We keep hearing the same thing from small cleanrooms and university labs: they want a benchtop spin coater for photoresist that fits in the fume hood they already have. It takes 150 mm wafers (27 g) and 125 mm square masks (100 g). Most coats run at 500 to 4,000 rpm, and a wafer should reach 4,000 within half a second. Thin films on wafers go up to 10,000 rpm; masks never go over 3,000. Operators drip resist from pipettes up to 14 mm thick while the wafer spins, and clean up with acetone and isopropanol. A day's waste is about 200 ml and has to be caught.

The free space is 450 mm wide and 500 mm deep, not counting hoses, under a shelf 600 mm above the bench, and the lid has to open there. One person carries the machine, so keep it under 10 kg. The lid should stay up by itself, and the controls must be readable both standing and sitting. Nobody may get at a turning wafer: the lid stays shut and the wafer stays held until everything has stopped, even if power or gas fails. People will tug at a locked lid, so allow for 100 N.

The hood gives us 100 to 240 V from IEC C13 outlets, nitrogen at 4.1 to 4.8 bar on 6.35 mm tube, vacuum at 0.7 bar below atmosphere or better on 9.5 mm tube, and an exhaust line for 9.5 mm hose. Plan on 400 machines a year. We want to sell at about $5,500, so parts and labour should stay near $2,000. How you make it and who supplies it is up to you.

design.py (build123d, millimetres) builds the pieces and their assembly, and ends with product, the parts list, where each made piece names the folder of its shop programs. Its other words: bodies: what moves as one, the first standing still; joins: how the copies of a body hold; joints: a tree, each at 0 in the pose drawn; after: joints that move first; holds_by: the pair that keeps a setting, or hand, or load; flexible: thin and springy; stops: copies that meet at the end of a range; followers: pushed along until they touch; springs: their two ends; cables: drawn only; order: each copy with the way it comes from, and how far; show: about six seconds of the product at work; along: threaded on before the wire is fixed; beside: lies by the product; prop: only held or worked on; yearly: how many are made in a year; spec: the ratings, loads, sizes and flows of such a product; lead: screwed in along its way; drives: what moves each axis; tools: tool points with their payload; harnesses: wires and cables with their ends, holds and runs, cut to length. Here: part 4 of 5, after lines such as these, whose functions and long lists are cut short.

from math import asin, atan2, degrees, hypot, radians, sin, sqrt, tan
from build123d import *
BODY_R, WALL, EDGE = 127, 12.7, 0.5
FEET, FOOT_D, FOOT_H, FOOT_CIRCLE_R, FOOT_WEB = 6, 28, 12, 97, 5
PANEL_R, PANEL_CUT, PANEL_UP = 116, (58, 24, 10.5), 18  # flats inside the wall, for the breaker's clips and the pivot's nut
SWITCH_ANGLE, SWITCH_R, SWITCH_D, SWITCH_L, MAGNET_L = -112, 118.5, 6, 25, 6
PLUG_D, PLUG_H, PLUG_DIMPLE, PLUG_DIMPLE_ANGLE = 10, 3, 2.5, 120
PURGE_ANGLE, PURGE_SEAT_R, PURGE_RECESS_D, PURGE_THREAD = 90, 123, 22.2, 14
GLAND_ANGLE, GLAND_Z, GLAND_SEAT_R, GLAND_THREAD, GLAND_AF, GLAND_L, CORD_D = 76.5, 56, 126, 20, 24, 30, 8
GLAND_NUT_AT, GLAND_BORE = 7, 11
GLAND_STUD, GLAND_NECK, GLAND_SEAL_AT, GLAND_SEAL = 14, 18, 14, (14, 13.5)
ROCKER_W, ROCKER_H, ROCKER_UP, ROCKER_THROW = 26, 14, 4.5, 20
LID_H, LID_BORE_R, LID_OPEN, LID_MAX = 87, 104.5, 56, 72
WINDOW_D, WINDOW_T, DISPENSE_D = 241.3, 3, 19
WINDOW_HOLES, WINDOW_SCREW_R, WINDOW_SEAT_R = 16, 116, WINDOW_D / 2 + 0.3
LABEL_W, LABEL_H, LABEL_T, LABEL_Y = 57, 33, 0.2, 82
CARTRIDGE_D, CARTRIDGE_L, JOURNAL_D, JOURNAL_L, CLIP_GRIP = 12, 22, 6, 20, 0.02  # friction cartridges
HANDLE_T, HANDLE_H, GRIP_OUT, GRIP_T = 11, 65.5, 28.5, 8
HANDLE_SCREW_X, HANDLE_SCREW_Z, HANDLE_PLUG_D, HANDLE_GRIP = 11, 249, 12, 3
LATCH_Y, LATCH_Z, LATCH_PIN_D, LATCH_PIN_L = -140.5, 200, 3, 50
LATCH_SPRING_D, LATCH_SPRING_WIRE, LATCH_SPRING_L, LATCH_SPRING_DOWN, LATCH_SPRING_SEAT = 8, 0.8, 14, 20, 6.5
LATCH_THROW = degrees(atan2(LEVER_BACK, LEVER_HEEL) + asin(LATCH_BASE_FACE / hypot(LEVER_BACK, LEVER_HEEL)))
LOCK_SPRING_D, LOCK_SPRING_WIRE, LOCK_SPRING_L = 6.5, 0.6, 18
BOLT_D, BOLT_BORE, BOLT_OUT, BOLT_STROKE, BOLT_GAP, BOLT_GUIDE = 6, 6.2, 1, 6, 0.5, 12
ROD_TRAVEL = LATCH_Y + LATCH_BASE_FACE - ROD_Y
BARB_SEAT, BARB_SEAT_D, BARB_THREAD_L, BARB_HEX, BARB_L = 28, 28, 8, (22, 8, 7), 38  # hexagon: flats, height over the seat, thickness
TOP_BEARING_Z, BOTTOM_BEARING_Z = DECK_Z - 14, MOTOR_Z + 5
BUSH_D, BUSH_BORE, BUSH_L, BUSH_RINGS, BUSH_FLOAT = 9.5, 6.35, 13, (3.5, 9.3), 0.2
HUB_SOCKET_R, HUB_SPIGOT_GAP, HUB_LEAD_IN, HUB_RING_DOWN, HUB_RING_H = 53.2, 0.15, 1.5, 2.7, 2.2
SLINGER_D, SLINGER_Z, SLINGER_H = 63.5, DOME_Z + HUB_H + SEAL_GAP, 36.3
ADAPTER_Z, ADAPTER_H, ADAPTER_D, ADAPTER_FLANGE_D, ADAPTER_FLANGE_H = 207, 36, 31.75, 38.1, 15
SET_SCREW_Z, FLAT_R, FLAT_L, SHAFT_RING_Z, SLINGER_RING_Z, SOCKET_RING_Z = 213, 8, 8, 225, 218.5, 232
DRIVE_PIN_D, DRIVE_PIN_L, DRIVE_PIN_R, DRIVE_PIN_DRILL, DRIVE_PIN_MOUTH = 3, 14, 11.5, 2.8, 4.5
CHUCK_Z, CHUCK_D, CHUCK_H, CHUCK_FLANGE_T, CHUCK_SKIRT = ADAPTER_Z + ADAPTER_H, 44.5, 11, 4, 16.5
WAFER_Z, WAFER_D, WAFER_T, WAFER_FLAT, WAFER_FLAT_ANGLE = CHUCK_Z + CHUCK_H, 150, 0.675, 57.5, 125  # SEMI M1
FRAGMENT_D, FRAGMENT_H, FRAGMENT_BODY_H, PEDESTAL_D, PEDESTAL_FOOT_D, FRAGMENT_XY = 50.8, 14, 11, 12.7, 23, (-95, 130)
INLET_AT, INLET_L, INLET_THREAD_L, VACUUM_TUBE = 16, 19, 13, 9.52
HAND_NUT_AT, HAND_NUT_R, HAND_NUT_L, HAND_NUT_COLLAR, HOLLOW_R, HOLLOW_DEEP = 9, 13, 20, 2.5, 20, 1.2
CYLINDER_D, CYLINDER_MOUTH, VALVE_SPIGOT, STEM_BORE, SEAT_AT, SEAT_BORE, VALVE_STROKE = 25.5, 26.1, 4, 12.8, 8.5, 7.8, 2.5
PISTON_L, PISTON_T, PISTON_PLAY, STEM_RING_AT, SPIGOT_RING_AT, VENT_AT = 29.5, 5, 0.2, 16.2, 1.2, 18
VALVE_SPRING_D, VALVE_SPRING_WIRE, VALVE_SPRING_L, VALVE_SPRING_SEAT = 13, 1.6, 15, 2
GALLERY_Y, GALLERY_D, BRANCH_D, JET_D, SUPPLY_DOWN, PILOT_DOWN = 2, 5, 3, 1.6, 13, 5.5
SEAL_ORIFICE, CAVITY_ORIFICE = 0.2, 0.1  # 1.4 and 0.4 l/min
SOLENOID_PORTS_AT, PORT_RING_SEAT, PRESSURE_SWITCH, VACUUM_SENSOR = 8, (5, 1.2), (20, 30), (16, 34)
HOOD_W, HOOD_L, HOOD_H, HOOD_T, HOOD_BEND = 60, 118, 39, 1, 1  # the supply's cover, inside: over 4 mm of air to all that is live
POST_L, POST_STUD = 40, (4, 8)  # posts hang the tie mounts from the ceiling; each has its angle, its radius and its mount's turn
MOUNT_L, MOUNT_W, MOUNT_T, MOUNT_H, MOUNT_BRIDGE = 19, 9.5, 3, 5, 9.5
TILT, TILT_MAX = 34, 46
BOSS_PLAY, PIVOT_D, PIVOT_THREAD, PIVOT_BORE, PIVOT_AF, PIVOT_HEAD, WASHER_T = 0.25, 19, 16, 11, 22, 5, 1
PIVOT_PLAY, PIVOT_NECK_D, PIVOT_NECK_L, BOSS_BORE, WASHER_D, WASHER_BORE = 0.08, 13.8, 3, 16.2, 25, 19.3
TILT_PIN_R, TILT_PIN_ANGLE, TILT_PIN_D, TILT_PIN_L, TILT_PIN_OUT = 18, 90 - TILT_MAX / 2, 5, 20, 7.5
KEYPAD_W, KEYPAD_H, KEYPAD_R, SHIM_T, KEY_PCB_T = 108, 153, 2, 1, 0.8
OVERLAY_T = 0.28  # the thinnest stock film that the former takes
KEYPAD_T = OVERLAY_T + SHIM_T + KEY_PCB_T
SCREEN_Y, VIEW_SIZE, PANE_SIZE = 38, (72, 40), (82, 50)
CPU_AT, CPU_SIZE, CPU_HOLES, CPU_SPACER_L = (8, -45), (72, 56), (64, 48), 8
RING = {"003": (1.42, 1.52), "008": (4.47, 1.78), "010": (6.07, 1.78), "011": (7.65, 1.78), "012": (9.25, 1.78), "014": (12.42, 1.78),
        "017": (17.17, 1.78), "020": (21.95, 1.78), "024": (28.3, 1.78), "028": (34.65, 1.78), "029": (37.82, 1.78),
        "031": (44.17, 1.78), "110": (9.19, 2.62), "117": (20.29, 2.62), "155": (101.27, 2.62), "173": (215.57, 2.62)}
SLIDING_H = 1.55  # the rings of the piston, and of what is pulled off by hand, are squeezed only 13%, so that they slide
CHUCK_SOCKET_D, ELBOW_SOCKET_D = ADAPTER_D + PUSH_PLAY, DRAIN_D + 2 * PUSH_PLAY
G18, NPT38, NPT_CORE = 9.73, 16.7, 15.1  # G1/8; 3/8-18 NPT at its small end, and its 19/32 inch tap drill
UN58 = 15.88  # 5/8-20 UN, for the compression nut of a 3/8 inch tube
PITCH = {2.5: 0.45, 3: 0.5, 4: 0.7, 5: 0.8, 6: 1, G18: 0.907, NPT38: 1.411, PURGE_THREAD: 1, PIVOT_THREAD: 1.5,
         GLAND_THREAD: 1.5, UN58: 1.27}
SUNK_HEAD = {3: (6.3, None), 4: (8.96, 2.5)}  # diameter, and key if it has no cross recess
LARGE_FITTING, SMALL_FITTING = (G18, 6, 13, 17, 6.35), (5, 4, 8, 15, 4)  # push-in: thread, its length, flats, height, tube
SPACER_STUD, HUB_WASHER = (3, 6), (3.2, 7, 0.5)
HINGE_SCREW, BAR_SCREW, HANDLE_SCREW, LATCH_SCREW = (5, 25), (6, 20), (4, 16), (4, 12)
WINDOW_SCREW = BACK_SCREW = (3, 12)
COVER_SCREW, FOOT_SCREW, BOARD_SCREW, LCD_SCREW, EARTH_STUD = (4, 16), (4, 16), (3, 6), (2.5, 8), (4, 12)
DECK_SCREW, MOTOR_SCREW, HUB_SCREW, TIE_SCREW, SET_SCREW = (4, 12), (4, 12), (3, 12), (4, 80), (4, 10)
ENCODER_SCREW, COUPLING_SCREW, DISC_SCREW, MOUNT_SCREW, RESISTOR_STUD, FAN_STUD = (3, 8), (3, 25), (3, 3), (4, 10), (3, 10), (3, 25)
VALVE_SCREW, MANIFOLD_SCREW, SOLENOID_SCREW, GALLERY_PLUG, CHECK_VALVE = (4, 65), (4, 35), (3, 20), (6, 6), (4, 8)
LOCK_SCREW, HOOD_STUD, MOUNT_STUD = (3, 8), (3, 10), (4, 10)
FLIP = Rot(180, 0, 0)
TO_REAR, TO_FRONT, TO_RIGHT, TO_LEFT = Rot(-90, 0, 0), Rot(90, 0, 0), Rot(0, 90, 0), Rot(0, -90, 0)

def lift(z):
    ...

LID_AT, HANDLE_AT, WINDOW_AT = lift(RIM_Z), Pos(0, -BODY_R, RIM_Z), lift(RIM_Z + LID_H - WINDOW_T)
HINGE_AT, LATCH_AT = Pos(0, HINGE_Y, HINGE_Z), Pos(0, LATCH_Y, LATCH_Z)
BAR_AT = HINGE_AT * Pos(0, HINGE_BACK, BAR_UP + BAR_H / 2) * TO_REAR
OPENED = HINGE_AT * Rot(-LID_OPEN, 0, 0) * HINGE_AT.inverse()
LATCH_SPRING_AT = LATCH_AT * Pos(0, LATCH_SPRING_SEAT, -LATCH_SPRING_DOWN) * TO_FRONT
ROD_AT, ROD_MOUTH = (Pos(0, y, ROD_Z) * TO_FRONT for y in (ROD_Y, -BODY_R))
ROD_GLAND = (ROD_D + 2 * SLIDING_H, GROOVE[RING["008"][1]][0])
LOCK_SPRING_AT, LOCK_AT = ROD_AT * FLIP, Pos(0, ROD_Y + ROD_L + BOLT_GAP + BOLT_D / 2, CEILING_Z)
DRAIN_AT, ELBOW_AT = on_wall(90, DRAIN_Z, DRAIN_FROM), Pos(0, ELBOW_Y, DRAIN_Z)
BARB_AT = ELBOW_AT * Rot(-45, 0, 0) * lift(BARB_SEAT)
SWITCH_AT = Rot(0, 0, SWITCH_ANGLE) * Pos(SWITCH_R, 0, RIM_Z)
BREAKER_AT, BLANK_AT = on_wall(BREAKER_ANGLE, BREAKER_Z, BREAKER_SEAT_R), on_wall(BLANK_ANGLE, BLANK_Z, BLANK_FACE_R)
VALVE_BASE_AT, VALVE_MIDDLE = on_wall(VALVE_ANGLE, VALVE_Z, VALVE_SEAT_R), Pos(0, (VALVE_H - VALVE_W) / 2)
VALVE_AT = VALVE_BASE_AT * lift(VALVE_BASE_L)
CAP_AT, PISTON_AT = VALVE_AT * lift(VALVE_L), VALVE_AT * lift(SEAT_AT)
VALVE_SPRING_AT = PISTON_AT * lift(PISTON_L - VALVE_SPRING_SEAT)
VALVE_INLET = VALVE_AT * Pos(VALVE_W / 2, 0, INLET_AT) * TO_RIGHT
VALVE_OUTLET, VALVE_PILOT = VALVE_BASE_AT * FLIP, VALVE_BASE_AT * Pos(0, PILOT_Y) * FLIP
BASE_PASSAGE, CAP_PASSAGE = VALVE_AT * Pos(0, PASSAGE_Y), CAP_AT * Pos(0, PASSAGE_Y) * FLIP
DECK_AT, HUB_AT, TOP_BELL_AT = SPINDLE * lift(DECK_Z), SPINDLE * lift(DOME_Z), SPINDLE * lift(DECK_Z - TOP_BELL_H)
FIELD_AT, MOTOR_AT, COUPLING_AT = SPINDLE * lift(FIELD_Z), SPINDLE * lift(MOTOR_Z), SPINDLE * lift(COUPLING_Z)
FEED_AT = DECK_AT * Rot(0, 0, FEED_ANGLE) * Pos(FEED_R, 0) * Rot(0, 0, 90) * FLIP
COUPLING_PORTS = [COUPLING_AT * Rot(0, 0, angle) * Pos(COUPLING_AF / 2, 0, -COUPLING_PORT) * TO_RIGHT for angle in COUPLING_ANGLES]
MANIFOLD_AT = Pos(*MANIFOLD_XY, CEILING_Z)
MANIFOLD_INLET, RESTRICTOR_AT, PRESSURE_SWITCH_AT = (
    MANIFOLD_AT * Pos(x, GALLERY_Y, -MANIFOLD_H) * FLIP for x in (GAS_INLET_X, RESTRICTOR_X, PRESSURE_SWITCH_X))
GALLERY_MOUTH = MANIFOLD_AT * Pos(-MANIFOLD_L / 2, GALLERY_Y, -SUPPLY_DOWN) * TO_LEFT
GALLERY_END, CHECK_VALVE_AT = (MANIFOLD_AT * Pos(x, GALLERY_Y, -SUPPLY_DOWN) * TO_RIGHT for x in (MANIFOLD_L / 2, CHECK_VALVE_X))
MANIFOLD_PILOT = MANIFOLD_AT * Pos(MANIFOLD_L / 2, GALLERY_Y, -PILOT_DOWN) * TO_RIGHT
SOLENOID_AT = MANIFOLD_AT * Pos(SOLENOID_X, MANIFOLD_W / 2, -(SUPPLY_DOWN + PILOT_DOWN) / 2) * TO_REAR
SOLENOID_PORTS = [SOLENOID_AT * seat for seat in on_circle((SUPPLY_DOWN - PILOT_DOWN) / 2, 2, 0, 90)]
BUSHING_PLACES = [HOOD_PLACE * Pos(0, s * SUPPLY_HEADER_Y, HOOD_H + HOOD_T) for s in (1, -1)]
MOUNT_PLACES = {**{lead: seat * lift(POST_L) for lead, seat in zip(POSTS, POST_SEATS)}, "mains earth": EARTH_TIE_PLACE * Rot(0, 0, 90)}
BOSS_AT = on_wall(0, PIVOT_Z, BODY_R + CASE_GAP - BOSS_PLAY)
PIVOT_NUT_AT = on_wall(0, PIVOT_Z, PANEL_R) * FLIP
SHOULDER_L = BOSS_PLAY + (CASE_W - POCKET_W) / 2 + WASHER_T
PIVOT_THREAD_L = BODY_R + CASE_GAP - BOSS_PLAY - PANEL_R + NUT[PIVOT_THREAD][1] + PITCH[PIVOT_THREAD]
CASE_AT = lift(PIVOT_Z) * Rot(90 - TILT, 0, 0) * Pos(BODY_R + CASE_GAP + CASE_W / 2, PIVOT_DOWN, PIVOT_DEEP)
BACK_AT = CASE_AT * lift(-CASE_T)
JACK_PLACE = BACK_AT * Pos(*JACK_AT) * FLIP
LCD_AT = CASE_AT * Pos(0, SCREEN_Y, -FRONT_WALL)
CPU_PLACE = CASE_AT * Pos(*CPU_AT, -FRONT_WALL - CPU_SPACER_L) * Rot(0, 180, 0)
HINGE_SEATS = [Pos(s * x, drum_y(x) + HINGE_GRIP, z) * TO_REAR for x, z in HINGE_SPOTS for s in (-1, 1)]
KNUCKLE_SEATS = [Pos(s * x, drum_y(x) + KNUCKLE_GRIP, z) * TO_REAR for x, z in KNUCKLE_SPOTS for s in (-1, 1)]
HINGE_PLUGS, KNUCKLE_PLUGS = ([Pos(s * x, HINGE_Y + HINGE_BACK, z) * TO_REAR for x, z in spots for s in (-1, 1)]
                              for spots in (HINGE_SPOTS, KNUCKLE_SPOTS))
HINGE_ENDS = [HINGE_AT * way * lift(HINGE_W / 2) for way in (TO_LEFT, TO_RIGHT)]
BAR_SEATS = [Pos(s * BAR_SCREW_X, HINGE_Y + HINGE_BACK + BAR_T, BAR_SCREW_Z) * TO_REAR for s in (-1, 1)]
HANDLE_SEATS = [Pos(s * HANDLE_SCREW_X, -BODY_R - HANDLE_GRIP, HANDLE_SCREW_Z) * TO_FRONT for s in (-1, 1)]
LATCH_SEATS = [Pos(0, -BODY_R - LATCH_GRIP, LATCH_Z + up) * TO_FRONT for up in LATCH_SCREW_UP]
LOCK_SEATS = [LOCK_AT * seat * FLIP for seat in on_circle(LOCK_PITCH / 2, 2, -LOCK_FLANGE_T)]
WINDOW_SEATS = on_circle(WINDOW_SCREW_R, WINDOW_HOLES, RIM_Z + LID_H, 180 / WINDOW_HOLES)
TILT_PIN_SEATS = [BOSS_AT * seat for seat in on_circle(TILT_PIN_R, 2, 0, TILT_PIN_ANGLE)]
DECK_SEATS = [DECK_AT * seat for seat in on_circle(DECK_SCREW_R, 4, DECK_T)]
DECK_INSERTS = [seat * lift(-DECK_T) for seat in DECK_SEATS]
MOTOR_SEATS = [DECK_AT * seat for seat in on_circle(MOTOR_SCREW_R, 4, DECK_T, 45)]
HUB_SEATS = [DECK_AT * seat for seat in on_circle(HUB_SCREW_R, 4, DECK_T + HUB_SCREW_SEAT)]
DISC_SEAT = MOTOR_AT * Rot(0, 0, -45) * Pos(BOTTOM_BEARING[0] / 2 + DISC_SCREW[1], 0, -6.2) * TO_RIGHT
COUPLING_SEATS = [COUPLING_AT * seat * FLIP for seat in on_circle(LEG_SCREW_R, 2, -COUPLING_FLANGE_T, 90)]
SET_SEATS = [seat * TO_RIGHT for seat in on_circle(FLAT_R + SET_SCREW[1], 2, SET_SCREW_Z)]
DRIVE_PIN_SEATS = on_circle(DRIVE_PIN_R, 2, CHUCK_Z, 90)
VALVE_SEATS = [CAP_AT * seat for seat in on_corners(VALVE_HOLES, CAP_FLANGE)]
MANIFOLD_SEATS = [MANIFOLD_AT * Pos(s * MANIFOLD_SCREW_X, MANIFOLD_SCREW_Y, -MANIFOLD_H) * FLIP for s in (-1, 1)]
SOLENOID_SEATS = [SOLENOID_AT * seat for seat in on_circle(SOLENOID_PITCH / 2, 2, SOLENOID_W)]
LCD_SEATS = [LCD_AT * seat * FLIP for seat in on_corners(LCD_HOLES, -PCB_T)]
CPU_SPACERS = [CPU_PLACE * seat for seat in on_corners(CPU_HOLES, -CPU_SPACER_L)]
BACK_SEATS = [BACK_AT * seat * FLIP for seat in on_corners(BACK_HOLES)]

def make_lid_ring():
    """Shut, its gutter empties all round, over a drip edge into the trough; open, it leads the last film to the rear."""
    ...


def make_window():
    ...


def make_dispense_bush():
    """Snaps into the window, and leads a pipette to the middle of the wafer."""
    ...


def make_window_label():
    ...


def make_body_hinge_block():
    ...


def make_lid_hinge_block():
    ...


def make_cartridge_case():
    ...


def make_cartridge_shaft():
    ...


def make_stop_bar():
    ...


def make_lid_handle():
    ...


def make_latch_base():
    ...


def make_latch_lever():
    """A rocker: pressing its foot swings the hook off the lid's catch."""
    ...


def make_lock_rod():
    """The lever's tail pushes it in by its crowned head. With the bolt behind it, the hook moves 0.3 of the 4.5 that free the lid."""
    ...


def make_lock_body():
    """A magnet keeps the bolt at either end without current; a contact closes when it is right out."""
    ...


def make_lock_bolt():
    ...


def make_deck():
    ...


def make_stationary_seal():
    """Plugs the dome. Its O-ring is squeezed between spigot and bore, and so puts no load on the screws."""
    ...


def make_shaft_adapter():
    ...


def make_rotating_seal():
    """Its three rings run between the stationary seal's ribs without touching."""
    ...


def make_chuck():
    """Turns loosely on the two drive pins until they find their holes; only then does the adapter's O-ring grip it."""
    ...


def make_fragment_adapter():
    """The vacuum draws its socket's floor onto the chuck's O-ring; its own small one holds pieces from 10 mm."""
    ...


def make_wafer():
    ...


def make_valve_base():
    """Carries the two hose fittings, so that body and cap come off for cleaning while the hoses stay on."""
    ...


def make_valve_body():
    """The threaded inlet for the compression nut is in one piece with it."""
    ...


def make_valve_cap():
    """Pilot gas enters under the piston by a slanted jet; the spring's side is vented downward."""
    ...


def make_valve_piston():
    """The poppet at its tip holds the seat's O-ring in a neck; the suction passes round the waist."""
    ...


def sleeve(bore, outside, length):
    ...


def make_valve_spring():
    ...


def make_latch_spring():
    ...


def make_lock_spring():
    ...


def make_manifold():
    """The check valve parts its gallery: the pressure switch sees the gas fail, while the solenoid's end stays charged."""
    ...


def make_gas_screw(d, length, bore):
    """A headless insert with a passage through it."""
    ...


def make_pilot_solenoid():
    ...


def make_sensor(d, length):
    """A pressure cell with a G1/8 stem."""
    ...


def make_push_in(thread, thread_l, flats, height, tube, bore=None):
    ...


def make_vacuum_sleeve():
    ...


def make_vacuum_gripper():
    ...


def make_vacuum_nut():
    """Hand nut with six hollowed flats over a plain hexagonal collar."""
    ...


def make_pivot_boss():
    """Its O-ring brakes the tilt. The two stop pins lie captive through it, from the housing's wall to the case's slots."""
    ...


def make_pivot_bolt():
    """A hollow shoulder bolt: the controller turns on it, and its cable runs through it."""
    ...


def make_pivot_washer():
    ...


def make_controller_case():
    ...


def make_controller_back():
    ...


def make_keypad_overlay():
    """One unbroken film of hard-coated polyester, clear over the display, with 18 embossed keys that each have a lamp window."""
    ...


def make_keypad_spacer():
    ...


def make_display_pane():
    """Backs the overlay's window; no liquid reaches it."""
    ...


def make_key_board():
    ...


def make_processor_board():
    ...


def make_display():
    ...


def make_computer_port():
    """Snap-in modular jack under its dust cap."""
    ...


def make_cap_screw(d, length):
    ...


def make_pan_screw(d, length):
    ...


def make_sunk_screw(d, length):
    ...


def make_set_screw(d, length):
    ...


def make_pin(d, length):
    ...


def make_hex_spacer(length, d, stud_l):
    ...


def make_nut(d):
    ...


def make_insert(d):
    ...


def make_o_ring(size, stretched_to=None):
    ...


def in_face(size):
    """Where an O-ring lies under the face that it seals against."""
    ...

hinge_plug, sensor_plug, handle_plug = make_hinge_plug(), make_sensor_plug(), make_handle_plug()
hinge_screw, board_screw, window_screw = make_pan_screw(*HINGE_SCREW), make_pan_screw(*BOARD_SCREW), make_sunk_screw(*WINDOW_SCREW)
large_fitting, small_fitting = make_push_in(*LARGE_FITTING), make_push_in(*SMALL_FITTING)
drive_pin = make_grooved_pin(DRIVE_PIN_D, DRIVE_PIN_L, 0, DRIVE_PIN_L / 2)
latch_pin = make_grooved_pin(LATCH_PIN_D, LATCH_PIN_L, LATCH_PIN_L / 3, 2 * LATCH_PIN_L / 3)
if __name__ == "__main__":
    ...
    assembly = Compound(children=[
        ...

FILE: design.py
        *[COUPLING_AT * lift(-down) * make_o_ring("110") for down in BUSH_RINGS],  # Bush O-ring
        *[seat * make_cap_screw(*COUPLING_SCREW) for seat in COUPLING_SEATS],  # Coupling screw
        COUPLING_PORTS[1] * make_sensor(*VACUUM_SENSOR),  # Vacuum sensor-1
        *[seat * make_insert(DECK_SCREW[0]) for seat in DECK_INSERTS],  # Deck insert
        DECK_AT * make_deck(),  # Deck-1
        *[seat * make_sunk_screw(*MOTOR_SCREW) for seat in MOTOR_SEATS],  # Motor screw
        *[seat * make_cap_screw(*DECK_SCREW) for seat in DECK_SEATS],  # Deck screw
        HUB_AT * make_stationary_seal(),  # Stationary seal-1
        HUB_AT * lift(-HUB_RING_DOWN) * make_o_ring("155", 2 * (HUB_SOCKET_R - HUB_RING_H)),  # Hub O-ring-1
        *[seat * sleeve(*HUB_WASHER) for seat in HUB_SEATS],  # Hub washer
        *[seat * lift(HUB_WASHER[2]) * make_cap_screw(*HUB_SCREW) for seat in HUB_SEATS],  # Hub screw
        lift(ADAPTER_Z) * make_shaft_adapter(),  # Shaft adapter-1
        lift(SHAFT_RING_Z) * make_o_ring("017"),  # Shaft O-ring-1
        *[seat * make_set_screw(*SET_SCREW) for seat in SET_SEATS],  # Set screw
        *[seat * lift(-DRIVE_PIN_L / 2) * drive_pin for seat in DRIVE_PIN_SEATS],  # Drive pin
        lift(SLINGER_Z) * make_rotating_seal(),  # Rotating seal-1
        lift(SLINGER_RING_Z) * make_o_ring("029"),  # Labyrinth O-ring-1
        lift(SOCKET_RING_Z) * make_o_ring("024", CHUCK_SOCKET_D - 2 * SLIDING_H),  # Chuck base O-ring-1
        lift(CHUCK_Z) * make_chuck(),  # Chuck-1
        lift(WAFER_Z) * in_face("028") * make_o_ring("028"),  # Chuck face O-ring-1
        lift(WAFER_Z) * Rot(0, 0, WAFER_FLAT_ANGLE) * make_wafer(),  # Wafer-1
        Pos(*FRAGMENT_XY) * make_fragment_adapter(),  # Fragment adapter-1
        Pos(*FRAGMENT_XY, FRAGMENT_H) * in_face("011") * make_o_ring("011"),  # Fragment O-ring-1

        VALVE_BASE_AT * make_valve_base(),  # Valve base-1
        VALVE_AT * in_face("014") * make_o_ring("014"),  # Outlet O-ring-1
        *[port * lift(-PORT_RING_SEAT[1] / 2) * make_o_ring("003") for port in (BASE_PASSAGE, CAP_PASSAGE)],  # Pilot O-ring
        VALVE_AT * make_valve_body(),  # Valve body-1
        VALVE_PILOT * make_insert(SMALL_FITTING[0]),  # Pilot insert-1
        CAP_AT * make_valve_cap(),  # Valve cap-1
        PISTON_AT * make_valve_piston(),  # Valve piston-1
        VALVE_SPRING_AT * make_valve_spring(),  # Valve spring-1
        PISTON_AT * make_o_ring("010"),  # Seat O-ring-1
        PISTON_AT * lift(STEM_RING_AT) * make_o_ring("012"),  # Stem O-ring-1
        *[place * make_o_ring("020") for place in (PISTON_AT * lift(PISTON_L - PISTON_T / 2), CAP_AT * lift(SPIGOT_RING_AT))],  # Cylinder O-ring
        *[seat * make_cap_screw(*VALVE_SCREW) for seat in VALVE_SEATS],  # Valve screw
        VALVE_INLET * make_vacuum_sleeve(),  # Vacuum sleeve-1
        VALVE_INLET * make_vacuum_gripper(),  # Vacuum gripper-1
        VALVE_INLET * Rot(0, 0, 30) * make_vacuum_nut(),  # Vacuum nut-1
        MANIFOLD_AT * make_manifold(),  # Manifold-1
        *[seat * make_cap_screw(*MANIFOLD_SCREW) for seat in MANIFOLD_SEATS],  # Manifold screw
        GALLERY_MOUTH * make_gas_screw(*GALLERY_PLUG, CAVITY_ORIFICE),  # Cavity restrictor-1
        CHECK_VALVE_AT * make_gas_screw(*CHECK_VALVE, JET_D),  # Check valve-1
        GALLERY_END * make_set_screw(*GALLERY_PLUG),  # Gallery plug-1
        SOLENOID_AT * make_pilot_solenoid(),  # Pilot solenoid-1
        *[port * lift(-PORT_RING_SEAT[1] / 2) * make_o_ring("003") for port in SOLENOID_PORTS],  # Solenoid O-ring
        *[seat * make_pan_screw(*SOLENOID_SCREW) for seat in SOLENOID_SEATS],  # Solenoid screw
        PRESSURE_SWITCH_AT * make_sensor(*PRESSURE_SWITCH),  # Pressure switch-1
        RESTRICTOR_AT * make_push_in(*SMALL_FITTING, bore=SEAL_ORIFICE),  # Purge restrictor-1
        *[place * large_fitting for place in (VALVE_OUTLET, COUPLING_PORTS[0], MANIFOLD_INLET)],  # Large fitting
        *[place * small_fitting for place in (VALVE_PILOT, FEED_AT, MANIFOLD_PILOT)],  # Small fitting

        HINGE_AT * make_body_hinge_block(),  # Body hinge block-1
        OPENED * HINGE_AT * make_lid_hinge_block(),  # Lid hinge block-1
        *[seat * hinge_screw for seat in HINGE_SEATS + [OPENED * seat for seat in KNUCKLE_SEATS]],  # Hinge screw
        *[seat * hinge_plug for seat in HINGE_PLUGS + [OPENED * seat for seat in KNUCKLE_PLUGS]],  # Hinge plug
        *[end * lift(-PLUG_H) * make_cartridge_case() for end in HINGE_ENDS],  # Cartridge case
        *[end * lift(-PLUG_H - CARTRIDGE_L) * make_cartridge_shaft() for end in HINGE_ENDS],  # Cartridge shaft
        OPENED * BAR_AT * make_stop_bar(),  # Stop bar-1
        *[OPENED * seat * make_pan_screw(*BAR_SCREW) for seat in BAR_SEATS],  # Stop bar screw
        OPENED * LID_AT * make_lid_ring(),  # Lid ring-1
        OPENED * SWITCH_AT * lift(PLUG_H) * make_pin(SWITCH_D, MAGNET_L),  # Lid magnet-1
        OPENED * WINDOW_AT * make_window(),  # Window-1
        OPENED * WINDOW_AT * Pos(0, LABEL_Y, WINDOW_T) * make_window_label(),  # Window label-1
        OPENED * WINDOW_AT * lift(WINDOW_T) * make_dispense_bush(),  # Dispense bush-1
        OPENED * WINDOW_AT * in_face("173") * make_o_ring("173"),  # Window O-ring-1
        *[OPENED * seat * window_screw for seat in WINDOW_SEATS],  # Window screw
        OPENED * HANDLE_AT * make_lid_handle(),  # Lid handle-1
        *[OPENED * seat * make_pan_screw(*HANDLE_SCREW) for seat in HANDLE_SEATS],  # Handle screw
        *[seat * handle_plug for seat in [OPENED * seat * lift(HANDLE_T - HANDLE_GRIP) for seat in HANDLE_SEATS] + HINGE_ENDS],  # Handle plug
        LATCH_AT * make_latch_base(),  # Latch base-1
        *[seat * make_cap_screw(*LATCH_SCREW) for seat in LATCH_SEATS],  # Latch screw
        LATCH_AT * make_latch_lever(),  # Latch lever-1
        LATCH_AT * TO_RIGHT * lift(-LATCH_PIN_L / 2) * latch_pin,  # Latch pin-1
        LATCH_SPRING_AT * make_latch_spring(),  # Latch spring-1
        ROD_AT * make_lock_rod(),  # Lock rod-1
        LOCK_SPRING_AT * make_lock_spring(),  # Lock spring-1
        ROD_MOUTH * lift(-ROD_GLAND[1] / 2) * make_o_ring("008"),  # Rod O-ring-1
        LOCK_AT * make_lock_body(),  # Lock body-1
        LOCK_AT * make_lock_bolt(),  # Lock bolt-1
        *[seat * make_pan_screw(*LOCK_SCREW) for seat in LOCK_SEATS],  # Lock screw

        BOSS_AT * make_pivot_boss(),  # Pivot boss-1
        BOSS_AT * lift(BOSS_PLAY) * in_face("117") * make_o_ring("117"),  # Pivot O-ring-1
        *[seat * lift(TILT_PIN_OUT - TILT_PIN_L) * make_pin(TILT_PIN_D, TILT_PIN_L) for seat in TILT_PIN_SEATS],  # Tilt stop pin
        PIVOT_NUT_AT * make_nut(PIVOT_THREAD),  # Pivot nut-1
        BOSS_AT * lift(SHOULDER_L) * make_pivot_bolt(),  # Pivot bolt-1
        BOSS_AT * lift(SHOULDER_L - WASHER_T) * make_pivot_washer(),  # Pivot washer-1
        CASE_AT * make_controller_case(),  # Controller case-1
        CASE_AT * lift(-KEYPAD_T) * make_key_board(),  # Key board-1
        CASE_AT * lift(-OVERLAY_T - SHIM_T) * make_keypad_spacer(),  # Keypad spacer-1
        CASE_AT * Pos(0, SCREEN_Y, -OVERLAY_T - SHIM_T) * make_display_pane(),  # Display pane-1
        CASE_AT * lift(-OVERLAY_T) * make_keypad_overlay(),  # Keypad overlay-1
        LCD_AT * make_display(),  # Display-1
        *[seat * make_pan_screw(*LCD_SCREW) for seat in LCD_SEATS],  # Display screw
        *[seat * make_hex_spacer(CPU_SPACER_L, *SPACER_STUD) for seat in CPU_SPACERS],  # Board spacer
        CPU_PLACE * make_processor_board(),  # Processor board-1
        BACK_AT * make_controller_back(),  # Controller back-1
        JACK_PLACE * make_computer_port(),  # Computer port-1
        *[seat * make_sunk_screw(*BACK_SCREW) for seat in BACK_SEATS],  # Back screw
    ])


# The product

NATURAL, WHITE, STEEL, BLACK = "#e6e4de plastic", "#f2f1ed plastic", "stainless steel", "blackened steel"
ABOVE, BELOW, REAR, FRONT, RIGHT, LEFT = [0, 0, 1], [0, 0, -1], [0, 1, 0], [0, -1, 0], [1, 0, 0], [-1, 0, 0]


def made(name, material="PP", finish=NATURAL, **more):
    return {name: {"folder": name.lower().replace(" ", "_"), "material": material, "finish": finish, **more}}


def unit(name, material, finish, grams, *threads):
    return {"bought": name, "material": material, "finish": finish, "grams": grams, **({"threads": list(threads)} if threads else {})}


def standard(name, finish=STEEL):
    return {"bought": name, "material": "stainless steel 316", "finish": finish}


def screw(kind, size, finish=STEEL):
    return standard("{} M{}x{}".format(kind, *size), finish)


def o_ring(size, material="rubber EPDM", finish="black rubber"):
    return {"bought": "ORING {}x{}".format(*RING[size]), "material": material, "finish": finish}


def point(place, x=0, y=0, z=0):
    return [round(v, 3) for v in (place * Pos(x, y, z)).position]


def way(place, x=0, y=0, z=1):
    return [round(v, 6) for v in (place * Pos(x, y, z)).position - place.position]


def thread(male, d, z0, z1, place=Location()):
    return {"male": male, "d": d, "pitch": PITCH[d], "from": point(place, z=z0), "to": point(place, z=z1)}


def hex_spacer(length, d, stud_l, grams):
    return unit(f"hex spacer M{d}x{length}, male-female", "brass", "brass", grams,
                thread(True, d, 0, -stud_l), thread(False, d, length, length - stud_l))


def cross_screw(size, finish=STEEL):
    d, length = size
    return unit(f"ISO 7046 countersunk cross-recess screw M{d}x{length}", "stainless steel 316", finish, 0.7,
                thread(True, d, (d - SUNK_HEAD[d][0]) / 2, -length))


def copies(name, last, first=1):
    return [f"{name}-{k}" for k in range(first, last + 1)]


def put(what, side, travel):
    return {"put": [what] if isinstance(what, str) else what, "from": side, "travel": travel}


def group(name, first, *steps):
    return {"group": name, "steps": [{"put": [first]}, *steps]}


def end(on, by, place, z=0, **more):
    return {"on": on, "by": by, "at": point(place, z=z), "out": way(place), **more}


def header(board, ref, **more):
    return {"board": f"{board} board-1", "ref": ref, **more}


def tie(lead, bundle_d, sense=1):
    k, place = list(MOUNT_PLACES).index(lead) + 1, MOUNT_PLACES[lead]
    return {"tie": f"Tie mount-{k}", "at": point(place, MOUNT_BRIDGE, 0, MOUNT_H + bundle_d / 2), "along": way(place, 0, sense, 0)}


def grommet(k, along):
    return {"by": f"Supply grommet-{k}", "at": point(BUSHING_PLACES[k - 1], z=-HOOD_T / 2), "along": along}


def one_to_one(nets, size, amps, colours=None):
    """Wires from each pin of end a to the same pin of end b."""
    return [[net, f"a.{k + 1}", f"b.{k + 1}", f"{size} {(colours or RAINBOW)[k % len(RAINBOW)]}", amps] for k, net in enumerate(nets)]


def loom(name, first, last, run, wires, cover="twisted", **more):
    return {"name": name, "ends": {"a": first, "b": last}, "runs": [{"via": ["a", *run, "b"], "cover": cover}], "wires": wires, **more}


def hose(name, kind, d, first, last, *run, **more):
    return {"name": name, "ends": {"a": first, "b": last}, "runs": [["a", *run, "b"]],
            "cables": [{"kind": kind, "d": d, "from": "a", "to": "b"}], **more}


LID_UP, LID_DOWN, LID_REAR, LID_FRONT = (way(OPENED, *side) for side in (ABOVE, BELOW, REAR, FRONT))
FACE, BEHIND = way(CASE_AT), way(CASE_AT * FLIP)

VALVE_OUT, VALVE_IN = way(VALVE_AT), way(VALVE_OUTLET)
MOTOR = "brushed DC servo motor part set 57 mm, 48 V 200 W 12000 rpm"
ENCODER = "optical kit encoder 30 mm, 200 lines, 5 V"
BREAKER = "rocker circuit breaker switch, single pole, 250 V 5 A, splash-proof"
LARGE_H, SMALL_H = LARGE_FITTING[3], SMALL_FITTING[3]
RAINBOW = ["brown", "red", "orange", "yellow", "green", "blue", "violet", "grey", "white", "black"]
COMPRESSION = "PP compression nut 5/8-20 with gripper and sleeve, for 9.52 mm tube"
CHASSIS_STUDS = [*copies("Standoff", 8), "Earth stud-1", "Mount stud-1", *copies("Resistor stud", 2), *copies("Fan stud", 4),
                 *copies("Supply cover stud", 2)]
LOCK = "bistable solenoid bolt 6 mm, stroke 6, two coils 48 V 6 W pulsed, with bolt contact and leads"
REED_PLUG = {"by": "PicoBlade 2", "at": [-34, -94, 121], "row": RIGHT}
GLAND = "nylon cable gland M20 for 8 mm cord"
CARTRIDGE = "one-way torque hinge cartridge, knurled 12 x 22 and 11 x 30, 1.5 N m to close, free to open"  # one of each hand

product = {
    "name": "Benchtop spin coater",
    "yearly": 400,
    "pieces": {
        **made("Housing", threads=[thread(False, PIVOT_THREAD, PANEL_R - BODY_R, 0, PIVOT_NUT_AT)]),
        **made("Bottom cover"), **made("Port plug"), **made("Sensor plug"), **made("Hinge plug"), **made("Handle plug"),
        **made("Chassis", "aluminium 5052-H32", "aluminium"), **made("Supply cover", "aluminium 5052-H32", "aluminium"),
        **made("Drive board", "FR4", "green plastic"),
        **made("Drain pipe", finish=WHITE),
        **made("Drain elbow", threads=[thread(False, NPT38, 0, -BARB_THREAD_L, ELBOW_AT.inverse() * BARB_AT)]),
        **made("Cup lid"),
        **made("Shaft", "stainless steel 303", STEEL),
        **made("Top end bell", "aluminium 6061-T6", "aluminium"), **made("Bottom end bell", "aluminium 6061-T6", "aluminium"),
        **made("Vacuum coupling", "aluminium 6061-T6", "aluminium"),
        **made("Vacuum bush", "PEEK", "black plastic"),  # bearing grade, filled with carbon and PTFE
        **made("Deck", "stainless steel 304", STEEL), **made("Shaft adapter", "stainless steel 316", STEEL),
        **made("Stationary seal"), **made("Rotating seal"), **made("Chuck"), **made("Fragment adapter"),
        **made("Valve body", threads=[thread(True, UN58, INLET_L, INLET_L - INLET_THREAD_L, VALVE_AT.inverse() * VALVE_INLET)]),
        **made("Valve base"), **made("Valve cap"), **made("Valve piston", "acetal (POM)", WHITE),
        **made("Valve spring", "stainless steel 304", STEEL), **made("Latch spring", "stainless steel 304", STEEL),
        **made("Manifold", "aluminium 6061-T6", "aluminium"),
        **made("Body hinge block", finish=WHITE), **made("Lid hinge block", finish=WHITE), **made("Stop bar", finish=WHITE),
        **made("Lid ring"),
        **made("Window", "ETFE", "clear"),
        **made("Window label", "PET", WHITE), **made("Dispense bush", finish=WHITE),
        **made("Lid handle", finish=WHITE), **made("Latch base", finish=WHITE), **made("Latch lever", finish=WHITE),
        **made("Lock rod", "stainless steel 303", STEEL), **made("Lock spring", "stainless steel 304", STEEL),
        **made("Pivot boss", finish=WHITE), **made("Pivot washer", "acetal (POM)", WHITE),
        **made("Pivot bolt", "stainless steel 303", STEEL,
               threads=[thread(True, PIVOT_THREAD, -SHOULDER_L - PIVOT_NECK_L, -SHOULDER_L - PIVOT_THREAD_L)]),
        **made("Controller case", finish=WHITE), **made("Controller back", finish=WHITE),
        **made("Keypad overlay", "PET", "clear"), **made("Keypad spacer", "PET", "#c4c2c0 plastic"),
        **made("Display pane", "PC", "clear"),
        **made("Key board", "FR4", WHITE), **made("Processor board", "FR4", "green plastic"),

        "Wafer": {**unit("silicon wafer 150 mm", "silicon", "chrome", 27), "prop": True},
        "Motor field": unit(MOTOR, "steel", "black paint", 380),
        "Motor armature": unit(MOTOR, "copper", "copper", 230),
        "Encoder body": unit(ENCODER, "PC", "black plastic", 9),
        "Encoder disc": unit(ENCODER, "aluminium", "aluminium", 3, thread(False, 3, -1, -DISC_SCREW[1], MOTOR_AT.inverse() * DISC_SEAT)),
        # Both bearings are shielded, greased for life and of clearance C3
        "Top bearing inner": {"bought": "BEARING 6003"}, "Top bearing outer": {"bought": "BEARING 6003"},
        "Bottom bearing inner": {"bought": "BEARING 6000"}, "Bottom bearing outer": {"bought": "BEARING 6000"},
        "Wave washer": {**unit("bearing preload wave washer 25.6 x 19.6 x 0.3, 3 high, 60 N at 1.7", "spring steel", BLACK, 0.5), "flexible": True},
        "Circlip": {**unit("DIN 472 circlip 35 x 1.5", "spring steel", BLACK, 3.5), "flexible": True},
        "Cartridge case": unit(CARTRIDGE, "zinc", "zinc steel", 13), "Cartridge shaft": unit(CARTRIDGE, "stainless steel 420", STEEL, 10),
        "Power supply": unit("open-frame power supply 2 x 4 inch, 90-264 V in, 48 V 300 W, fused", "FR4", "#2f4f3a plastic", 230),
        "Brake resistor": unit("aluminium-housed wirewound resistor 6.8 ohm 25 W", "aluminium", "#b8923a paint", 14),
        "Fan": unit("brushless axial fan 50 x 50 x 10, 12 V 0.1 A, 20 m3/h, with leads", "PBT-GF30", "black plastic", 18),
        "Fan guard": unit("wire finger guard for a 50 mm fan", "steel", "chrome", 7),
        "Fan spacer": unit("nylon spacer 6 x 3.2 x 8", "PA6", WHITE, 0.2),
        "Supply grommet": unit("split grommet for a 20 hole in 1 mm sheet, bore 5", "rubber EPDM", "black rubber", 2.4),
        "Cover gasket": unit("closed-cell EPDM sponge cord 2.5, spliced to a ring of 244 bore", "foam", "black rubber", 2),
        "Lock body": unit(LOCK, "steel", "zinc steel", 55), "Lock bolt": unit(LOCK, "stainless steel 430", STEEL, 12),
        "Tie mount": unit("screw-on nylon cable tie mount 19 x 9.5", "PA6", WHITE, 0.6),
        "Breaker body": unit(BREAKER, "PA6 V0", "black plastic", 24),
        "Breaker rocker": unit(BREAKER, "PA6 V0", "#ddd8c4 plastic", 3),
        "Breaker boot": unit(BREAKER, "silicone", "clear", 1),
        "Cord gland": unit(GLAND, "PA6", WHITE, 7, thread(True, GLAND_THREAD, 0, -GLAND_STUD), thread(True, GLAND_THREAD, 4, GLAND_NECK)),
        "Gland seal": unit(GLAND, "rubber EPDM", "black rubber", 1.5),
        "Gland nut": unit(GLAND, "PA6", WHITE, 4.5, thread(False, GLAND_THREAD, GLAND_NUT_AT, GLAND_NECK + 1)),
        "Mains plug": unit("moulded IEC C14 plug of the 2 m mains cord, 250 V 10 A", "PVC", "black plastic", 30),
        "Lid switch": unit("reed switch 5.8 x 25, sealed, 5 V 10 mA, with leads", "PBT-GF30", "black plastic", 2),
        "Lid magnet": {"bought": "MAGNET 6x6"},
        "Display": unit("graphic LCD module 128 x 64, 93 x 70, backlit, 5 V 0.5 W", "glass", "#1a1f58 plastic", 75),
        "Computer port": unit("snap-in nylon RJ11 panel jack with dust cap and leads", "PA6", "grey plastic", 6),
        "Pilot solenoid": unit("latching 3/2 solenoid valve 15 mm, manifold mount, two coils 48 V 2.5 W pulsed", "PBT-GF30", "black plastic", 35),
        "Check valve": unit("screw-in check valve M4 x 8, soft seat, opens at 0.03 bar", "brass", "brass", 0.6,
                            thread(True, CHECK_VALVE[0], 0, -CHECK_VALVE[1])),
        "Cavity restrictor": unit("screw-in orifice M6 x 6 with filter screen, 0.1 mm", "brass", "brass", 1,
                                  thread(True, GALLERY_PLUG[0], 0, -GALLERY_PLUG[1])),
        "Pressure switch": unit("pressure switch G1/8, set to 3.5 bar, 5 V 10 mA", "brass", "brass", 35, thread(True, G18, 0, -6)),
        "Vacuum sensor": unit("vacuum sensor G1/8, 0 to -1 bar, 5 V 10 mA", STEEL, STEEL, 28, thread(True, G18, 0, -6)),
        "Purge inlet": unit("push-in bulkhead union M14x1 for 6.35 mm tube", "acetal (POM)", "#bdb9b4 plastic", 7,
                            thread(True, PURGE_THREAD, 0, -17)),
        "Purge restrictor": unit("push-in orifice fitting M5 for 4 mm tube, 0.2 mm orifice", "brass", "brass", 4, thread(True, 5, 0, -4)),
        "Large fitting": unit("push-in fitting G1/8 for 6.35 mm tube", "PP", "grey plastic", 4, thread(True, G18, 0, -6)),
        "Small fitting": unit("push-in fitting M5 for 4 mm tube", STEEL, STEEL, 4, thread(True, 5, 0, -4)),
        "Vacuum sleeve": unit(COMPRESSION, "PP", WHITE, 0.3),
        "Vacuum gripper": unit(COMPRESSION, "PP", WHITE, 0.3),
        "Vacuum nut": unit(COMPRESSION, "PP", WHITE, 5, thread(False, UN58, HAND_NUT_AT, 21)),
        "Exhaust barb": unit("PP hose barb 3/8 NPT for 9.5 mm hose", "PP", NATURAL, 7, thread(True, NPT38, BARB_HEX[1], -BARB_THREAD_L)),
        "Drain cup": unit("PP jar 250 ml, neck 83-400", "PP", "clear", 32),
        "Foot": unit("screw-on rubber foot 28 x 12 with steel washer", "rubber EPDM", "black rubber", 8),
        "Board spacer": hex_spacer(CPU_SPACER_L, *SPACER_STUD, 1.7), "Tie post": hex_spacer(POST_L, *POST_STUD, 14),

        "Drain O-ring": o_ring("031"), "Bush O-ring": o_ring("110"), "Labyrinth O-ring": o_ring("029"),
        "Chuck base O-ring": o_ring("024"), "Chuck face O-ring": o_ring("028"), "Fragment O-ring": o_ring("011"),
        "Seat O-ring": o_ring("010"), "Stem O-ring": o_ring("012"), "Cylinder O-ring": o_ring("020"),
        "Outlet O-ring": o_ring("014"), "Pilot O-ring": o_ring("003"),
        "Pivot O-ring": o_ring("117"), "Solenoid O-ring": o_ring("003"), "Rod O-ring": o_ring("008"),
        # These three have a fluoropolymer jacket against solvents
        "Hub O-ring": o_ring("155", "silicone", "#b5482f rubber"), "Shaft O-ring": o_ring("017", "silicone", "#b5482f rubber"),
        "Window O-ring": o_ring("173", "silicone", "#b5482f rubber"),

        "Window screw": cross_screw(WINDOW_SCREW, BLACK), "Stop bar screw": screw("ISO7045", BAR_SCREW, BLACK),
        "Valve screw": screw("ISO4762", VALVE_SCREW, BLACK),
        "Cover screw": screw("ISO10642", COVER_SCREW), "Foot screw": screw("ISO7045", FOOT_SCREW), "Board screw": screw("ISO7045", BOARD_SCREW),
        "Tie screw": screw("ISO4762", TIE_SCREW), "Encoder screw": screw("ISO7045", ENCODER_SCREW),
        "Coupling screw": screw("ISO4762", COUPLING_SCREW),
        "Motor screw": screw("ISO10642", MOTOR_SCREW), "Deck screw": screw("ISO4762", DECK_SCREW), "Hub screw": screw("ISO4762", HUB_SCREW),
        "Set screw": screw("ISO4026", SET_SCREW), "Disc screw": screw("ISO4026", DISC_SCREW), "Gallery plug": screw("ISO4026", GALLERY_PLUG),
        "Manifold screw": screw("ISO4762", MANIFOLD_SCREW), "Solenoid screw": screw("ISO7045", SOLENOID_SCREW),
        "Hinge screw": screw("ISO7045", HINGE_SCREW), "Handle screw": screw("ISO7045", HANDLE_SCREW), "Latch screw": screw("ISO4762", LATCH_SCREW),
        "Display screw": screw("ISO7045", LCD_SCREW), "Back screw": cross_screw(BACK_SCREW), "Lock screw": screw("ISO7045", LOCK_SCREW),
        "Latch pin": unit("centre-grooved pin 3 x 50, form of ISO 8742", "stainless steel 303", STEEL, 2.8),
        "Drive pin": unit("ISO 8741 half-length grooved pin 3 x 14", "stainless steel 303", STEEL, 0.8),
        "Tilt stop pin": standard("ISO2338 5x20"),
        "Pivot nut": standard("ISO4035 M16x1.5"),  # with its fine pitch it is sold as ISO 8675
        "Earth washer": standard("DIN137 M4"), "Earth screw washer": standard("DIN137 M3"),
        "Clinch nut": {"bought": "CLINCH M4"}, "Standoff": {"bought": "STANDOFF M3x8"}, "Pilot insert": {"bought": "INSERT M5x8"},
        "Earth stud": {"bought": "STUD M4x12"}, "Earth nut": standard("ISO4032 M4"), "Earth screw": screw("ISO7045", BOARD_SCREW),
        "Resistor stud": {"bought": "STUD M3x10"}, "Resistor nut": standard("ISO4032 M3"), "Mount screw": screw("ISO7045", MOUNT_SCREW),
        "Fan stud": {"bought": "STUD M3x25"}, "Fan nut": standard("ISO4032 M3"),
        "Mount stud": {"bought": "STUD M4x10"}, "Mount nut": standard("ISO4032 M4"),
        "Supply cover stud": {"bought": "STUD M3x10"}, "Supply cover washer": standard("DIN137 M3"), "Supply cover nut": standard("ISO4032 M3"),
        "Deck insert": {"bought": "INSERT M4x8"}, "Hub washer": standard("ISO7089 M3"),
    },
    "bodies": {
        "frame": ["Housing-1"],
        "spindle": ["Shaft-1", "Motor armature-1", "Top bearing inner-1", "Bottom bearing inner-1", "Encoder disc-1", "Disc screw-1",
                    "Shaft adapter-1", "Shaft O-ring-1", *copies("Set screw", 2), *copies("Drive pin", 2), "Rotating seal-1", "Labyrinth O-ring-1",
                    "Chuck base O-ring-1", "Chuck-1", "Chuck face O-ring-1", "Wafer-1"],
        "lid": ["Lid ring-1", "Lid hinge block-1", *copies("Hinge screw", 8, 5), *copies("Hinge plug", 8, 5), *copies("Cartridge shaft", 2),
                "Stop bar-1", *copies("Stop bar screw", 2), "Lid magnet-1", "Sensor plug-2", "Window-1", "Window label-1", "Window O-ring-1",
                "Dispense bush-1", *copies("Window screw", WINDOW_HOLES), "Lid handle-1", *copies("Handle screw", 2), *copies("Handle plug", 2)],
        "latch": ["Latch lever-1"],
        "rod": ["Lock rod-1", "Lock spring-1"],
        "bolt": ["Lock bolt-1"],
        "controller": ["Controller case-1", "Key board-1", "Keypad spacer-1", "Display pane-1", "Keypad overlay-1", "Display-1",
                       *copies("Display screw", 4), *copies("Board spacer", 4), "Processor board-1", *copies("Board screw", 12, 9),
                       "Controller back-1", "Computer port-1", *copies("Back screw", 4)],
        "piston": ["Valve piston-1", "Seat O-ring-1", "Stem O-ring-1", "Cylinder O-ring-1"],
        "rocker": ["Breaker rocker-1"],
    },
    "joins": [
        ["Drain pipe-1", "Housing-1", "weld"], ["Cup lid-1", "Drain elbow-1", "weld"],  # hot-gas welds
        # Pushed on and pulled off by hand over an O-ring, which grips them all round
        ["Drain elbow-1", "Drain O-ring-1", "press"], ["Chuck-1", "Chuck base O-ring-1", "press"],
        ["Labyrinth O-ring-1", "Shaft adapter-1", "press"],
        ["Port plug-1", "Housing-1", "snap"], ["Sensor plug-1", "Housing-1", "press"],
        ["Sensor plug-2", "Lid ring-1", "press"], ["Breaker body-1", "Housing-1", "snap"],
        *[[name, "Chassis-1", "press"] for name in (*copies("Clinch nut", FEET), *CHASSIS_STUDS)],
        *[[name, "Housing-1", "press"] for name in copies("Deck insert", 4)],
        *[[name, "Shaft-1", "press"] for name in ("Top bearing inner-1", "Bottom bearing inner-1")],
        ["Motor armature-1", "Shaft-1", "glue"],  # retaining compound, good for over 20 N m
        ["Top bearing outer-1", "Top end bell-1", "press"],
        *[[name, "Shaft adapter-1", "press"] for name in copies("Drive pin", 2)],
        ["Wafer-1", "Chuck-1", "rests"],
        ["Fragment O-ring-1", "Fragment adapter-1", "rests"],  # the ring lies in an open groove
        *[[name, "Body hinge block-1", "press"] for name in (*copies("Hinge plug", 4), *copies("Handle plug", 4, 3), *copies("Cartridge case", 2))],
        *[[name, "Lid hinge block-1", "press"] for name in (*copies("Hinge plug", 8, 5), *copies("Cartridge shaft", 2))],
        *[[name, "Lid handle-1", "press"] for name in copies("Handle plug", 2)],
        ["Latch pin-1", "Latch base-1", "press"],
        ["Computer port-1", "Controller back-1", "snap"], ["Dispense bush-1", "Window-1", "snap"],
        ["Pilot insert-1", "Valve base-1", "press"],
        # Transfer adhesive for low-energy plastics
        ["Key board-1", "Controller case-1", "glue"], ["Keypad spacer-1", "Key board-1", "glue"], ["Display pane-1", "Key board-1", "glue"],
        ["Keypad overlay-1", "Keypad spacer-1", "glue"], ["Keypad overlay-1", "Display pane-1", "glue"], ["Window label-1", "Window-1", "glue"],
    ],
    "joints": [
        {"name": "spindle", "type": "hinge", "on": "frame", "moves": "spindle", "at": [0, 0, TOP_BEARING_Z], "axis": ABOVE},
        # The latch holds only the shut lid; the open lid moves without it
        {"name": "lid", "type": "hinge", "on": "frame", "moves": "lid", "at": point(HINGE_AT), "axis": LEFT,
         "range": [-LID_OPEN, LID_MAX - LID_OPEN], "after": {"latch": LATCH_THROW}, "holds_by": ["Cartridge shaft-1", "Cartridge case-1"]},
        {"name": "latch", "type": "hinge", "on": "frame", "moves": "latch", "at": point(LATCH_AT), "axis": RIGHT, "range": [0, LATCH_THROW]},
        {"name": "lock rod", "type": "slide", "on": "frame", "moves": "rod", "at": point(ROD_MOUTH), "axis": REAR, "range": [0, ROD_TRAVEL]},
        {"name": "lid lock", "type": "slide", "on": "frame", "moves": "bolt", "at": point(LOCK_AT), "axis": ABOVE, "range": [0, BOLT_STROKE]},
        {"name": "controller tilt", "type": "hinge", "on": "frame", "moves": "controller", "at": point(BOSS_AT), "axis": LEFT,
         "range": [-TILT, TILT_MAX - TILT], "holds_by": ["Pivot O-ring-1", "Controller case-1"]},
        {"name": "vacuum valve", "type": "slide", "on": "frame", "moves": "piston", "at": point(PISTON_AT), "axis": VALVE_OUT,
         "range": [0, VALVE_STROKE]},
        {"name": "breaker", "type": "hinge", "on": "frame", "moves": "rocker", "at": point(BREAKER_AT), "axis": ABOVE,
         "range": [0, ROCKER_THROW], "holds_by": ["Breaker rocker-1", "Breaker body-1"]},
    ],
    "stops": [
        {"joint": "lid", "at": -LID_OPEN, "between": ["Lid ring-1", "Housing-1"]},
        {"joint": "lid", "at": LID_MAX - LID_OPEN, "between": ["Stop bar-1", "Body hinge block-1"]},
        *[{"joint": "latch", "at": at, "between": ["Latch lever-1", "Latch base-1"]} for at in (0, LATCH_THROW)],
        {"joint": "lock rod", "at": 0, "between": ["Lock rod-1", "Latch lever-1"]},
        {"joint": "lock rod", "at": ROD_TRAVEL, "between": ["Lock rod-1", "Latch base-1"]},
        *[{"joint": "lid lock", "at": at, "between": ["Lock bolt-1", "Lock body-1"]} for at in (0, BOLT_STROKE)],
        *[{"joint": "controller tilt", "at": at, "between": ["Controller case-1", "Tilt stop pin-1"]} for at in (-TILT, TILT_MAX - TILT)],
        {"joint": "vacuum valve", "at": 0, "between": ["Valve piston-1", "Valve body-1"]},
        {"joint": "vacuum valve", "at": VALVE_STROKE, "between": ["Valve piston-1", "Valve cap-1"]},
    ],
    "followers": [{"joint": "lock rod", "between": ["Lock rod-1", "Latch lever-1"], "toward": -1}],
    "springs": [
        {"copy": "Lock spring-1", "from": ["rod", point(LOCK_SPRING_AT)], "to": ["frame", point(LOCK_SPRING_AT, z=LOCK_SPRING_L)]},
        {"copy": "Latch spring-1", "from": ["frame", point(LATCH_SPRING_AT)], "to": ["latch", point(LATCH_SPRING_AT, z=LATCH_SPRING_L)]},
        {"copy": "Valve spring-1", "from": ["piston", point(VALVE_SPRING_AT)], "to": ["frame", point(VALVE_SPRING_AT, z=VALVE_SPRING_L)]},
    ],
    "drives": [
        # Direct drive, 200 W at 12,000 rpm. The peak is the bridge's limit of 10 A, which the supply gives up to 6,000 rpm;
        #   13,000 rpm/s takes 0.18 N m with a bare chuck, and 0.28 with the wafer.
        {"joint": "spindle", "by": ["Motor field-1", "Motor armature-1"], "rated": 0.16, "peak": 0.35, "speed": 72000, "brake": False},
        # 4.1 to 4.8 bar on the piston's 380 mm2
        {"joint": "vacuum valve", "by": ["Valve cap-1", "Valve piston-1"], "rated": 155, "peak": 180, "speed": 25, "brake": False},
        {"joint": "lid lock", "by": ["Lock body-1", "Lock bolt-1"], "rated": 2, "peak": 4, "speed": 200, "brake": False},
    ],
    "tools": [{"on": "Chuck-1", "at": [0, 0, WAFER_Z], "payload_kg": 0.1}],  # a 125 mm square mask
    "beside": ["Fragment adapter-1", "Fragment O-ring-1"],
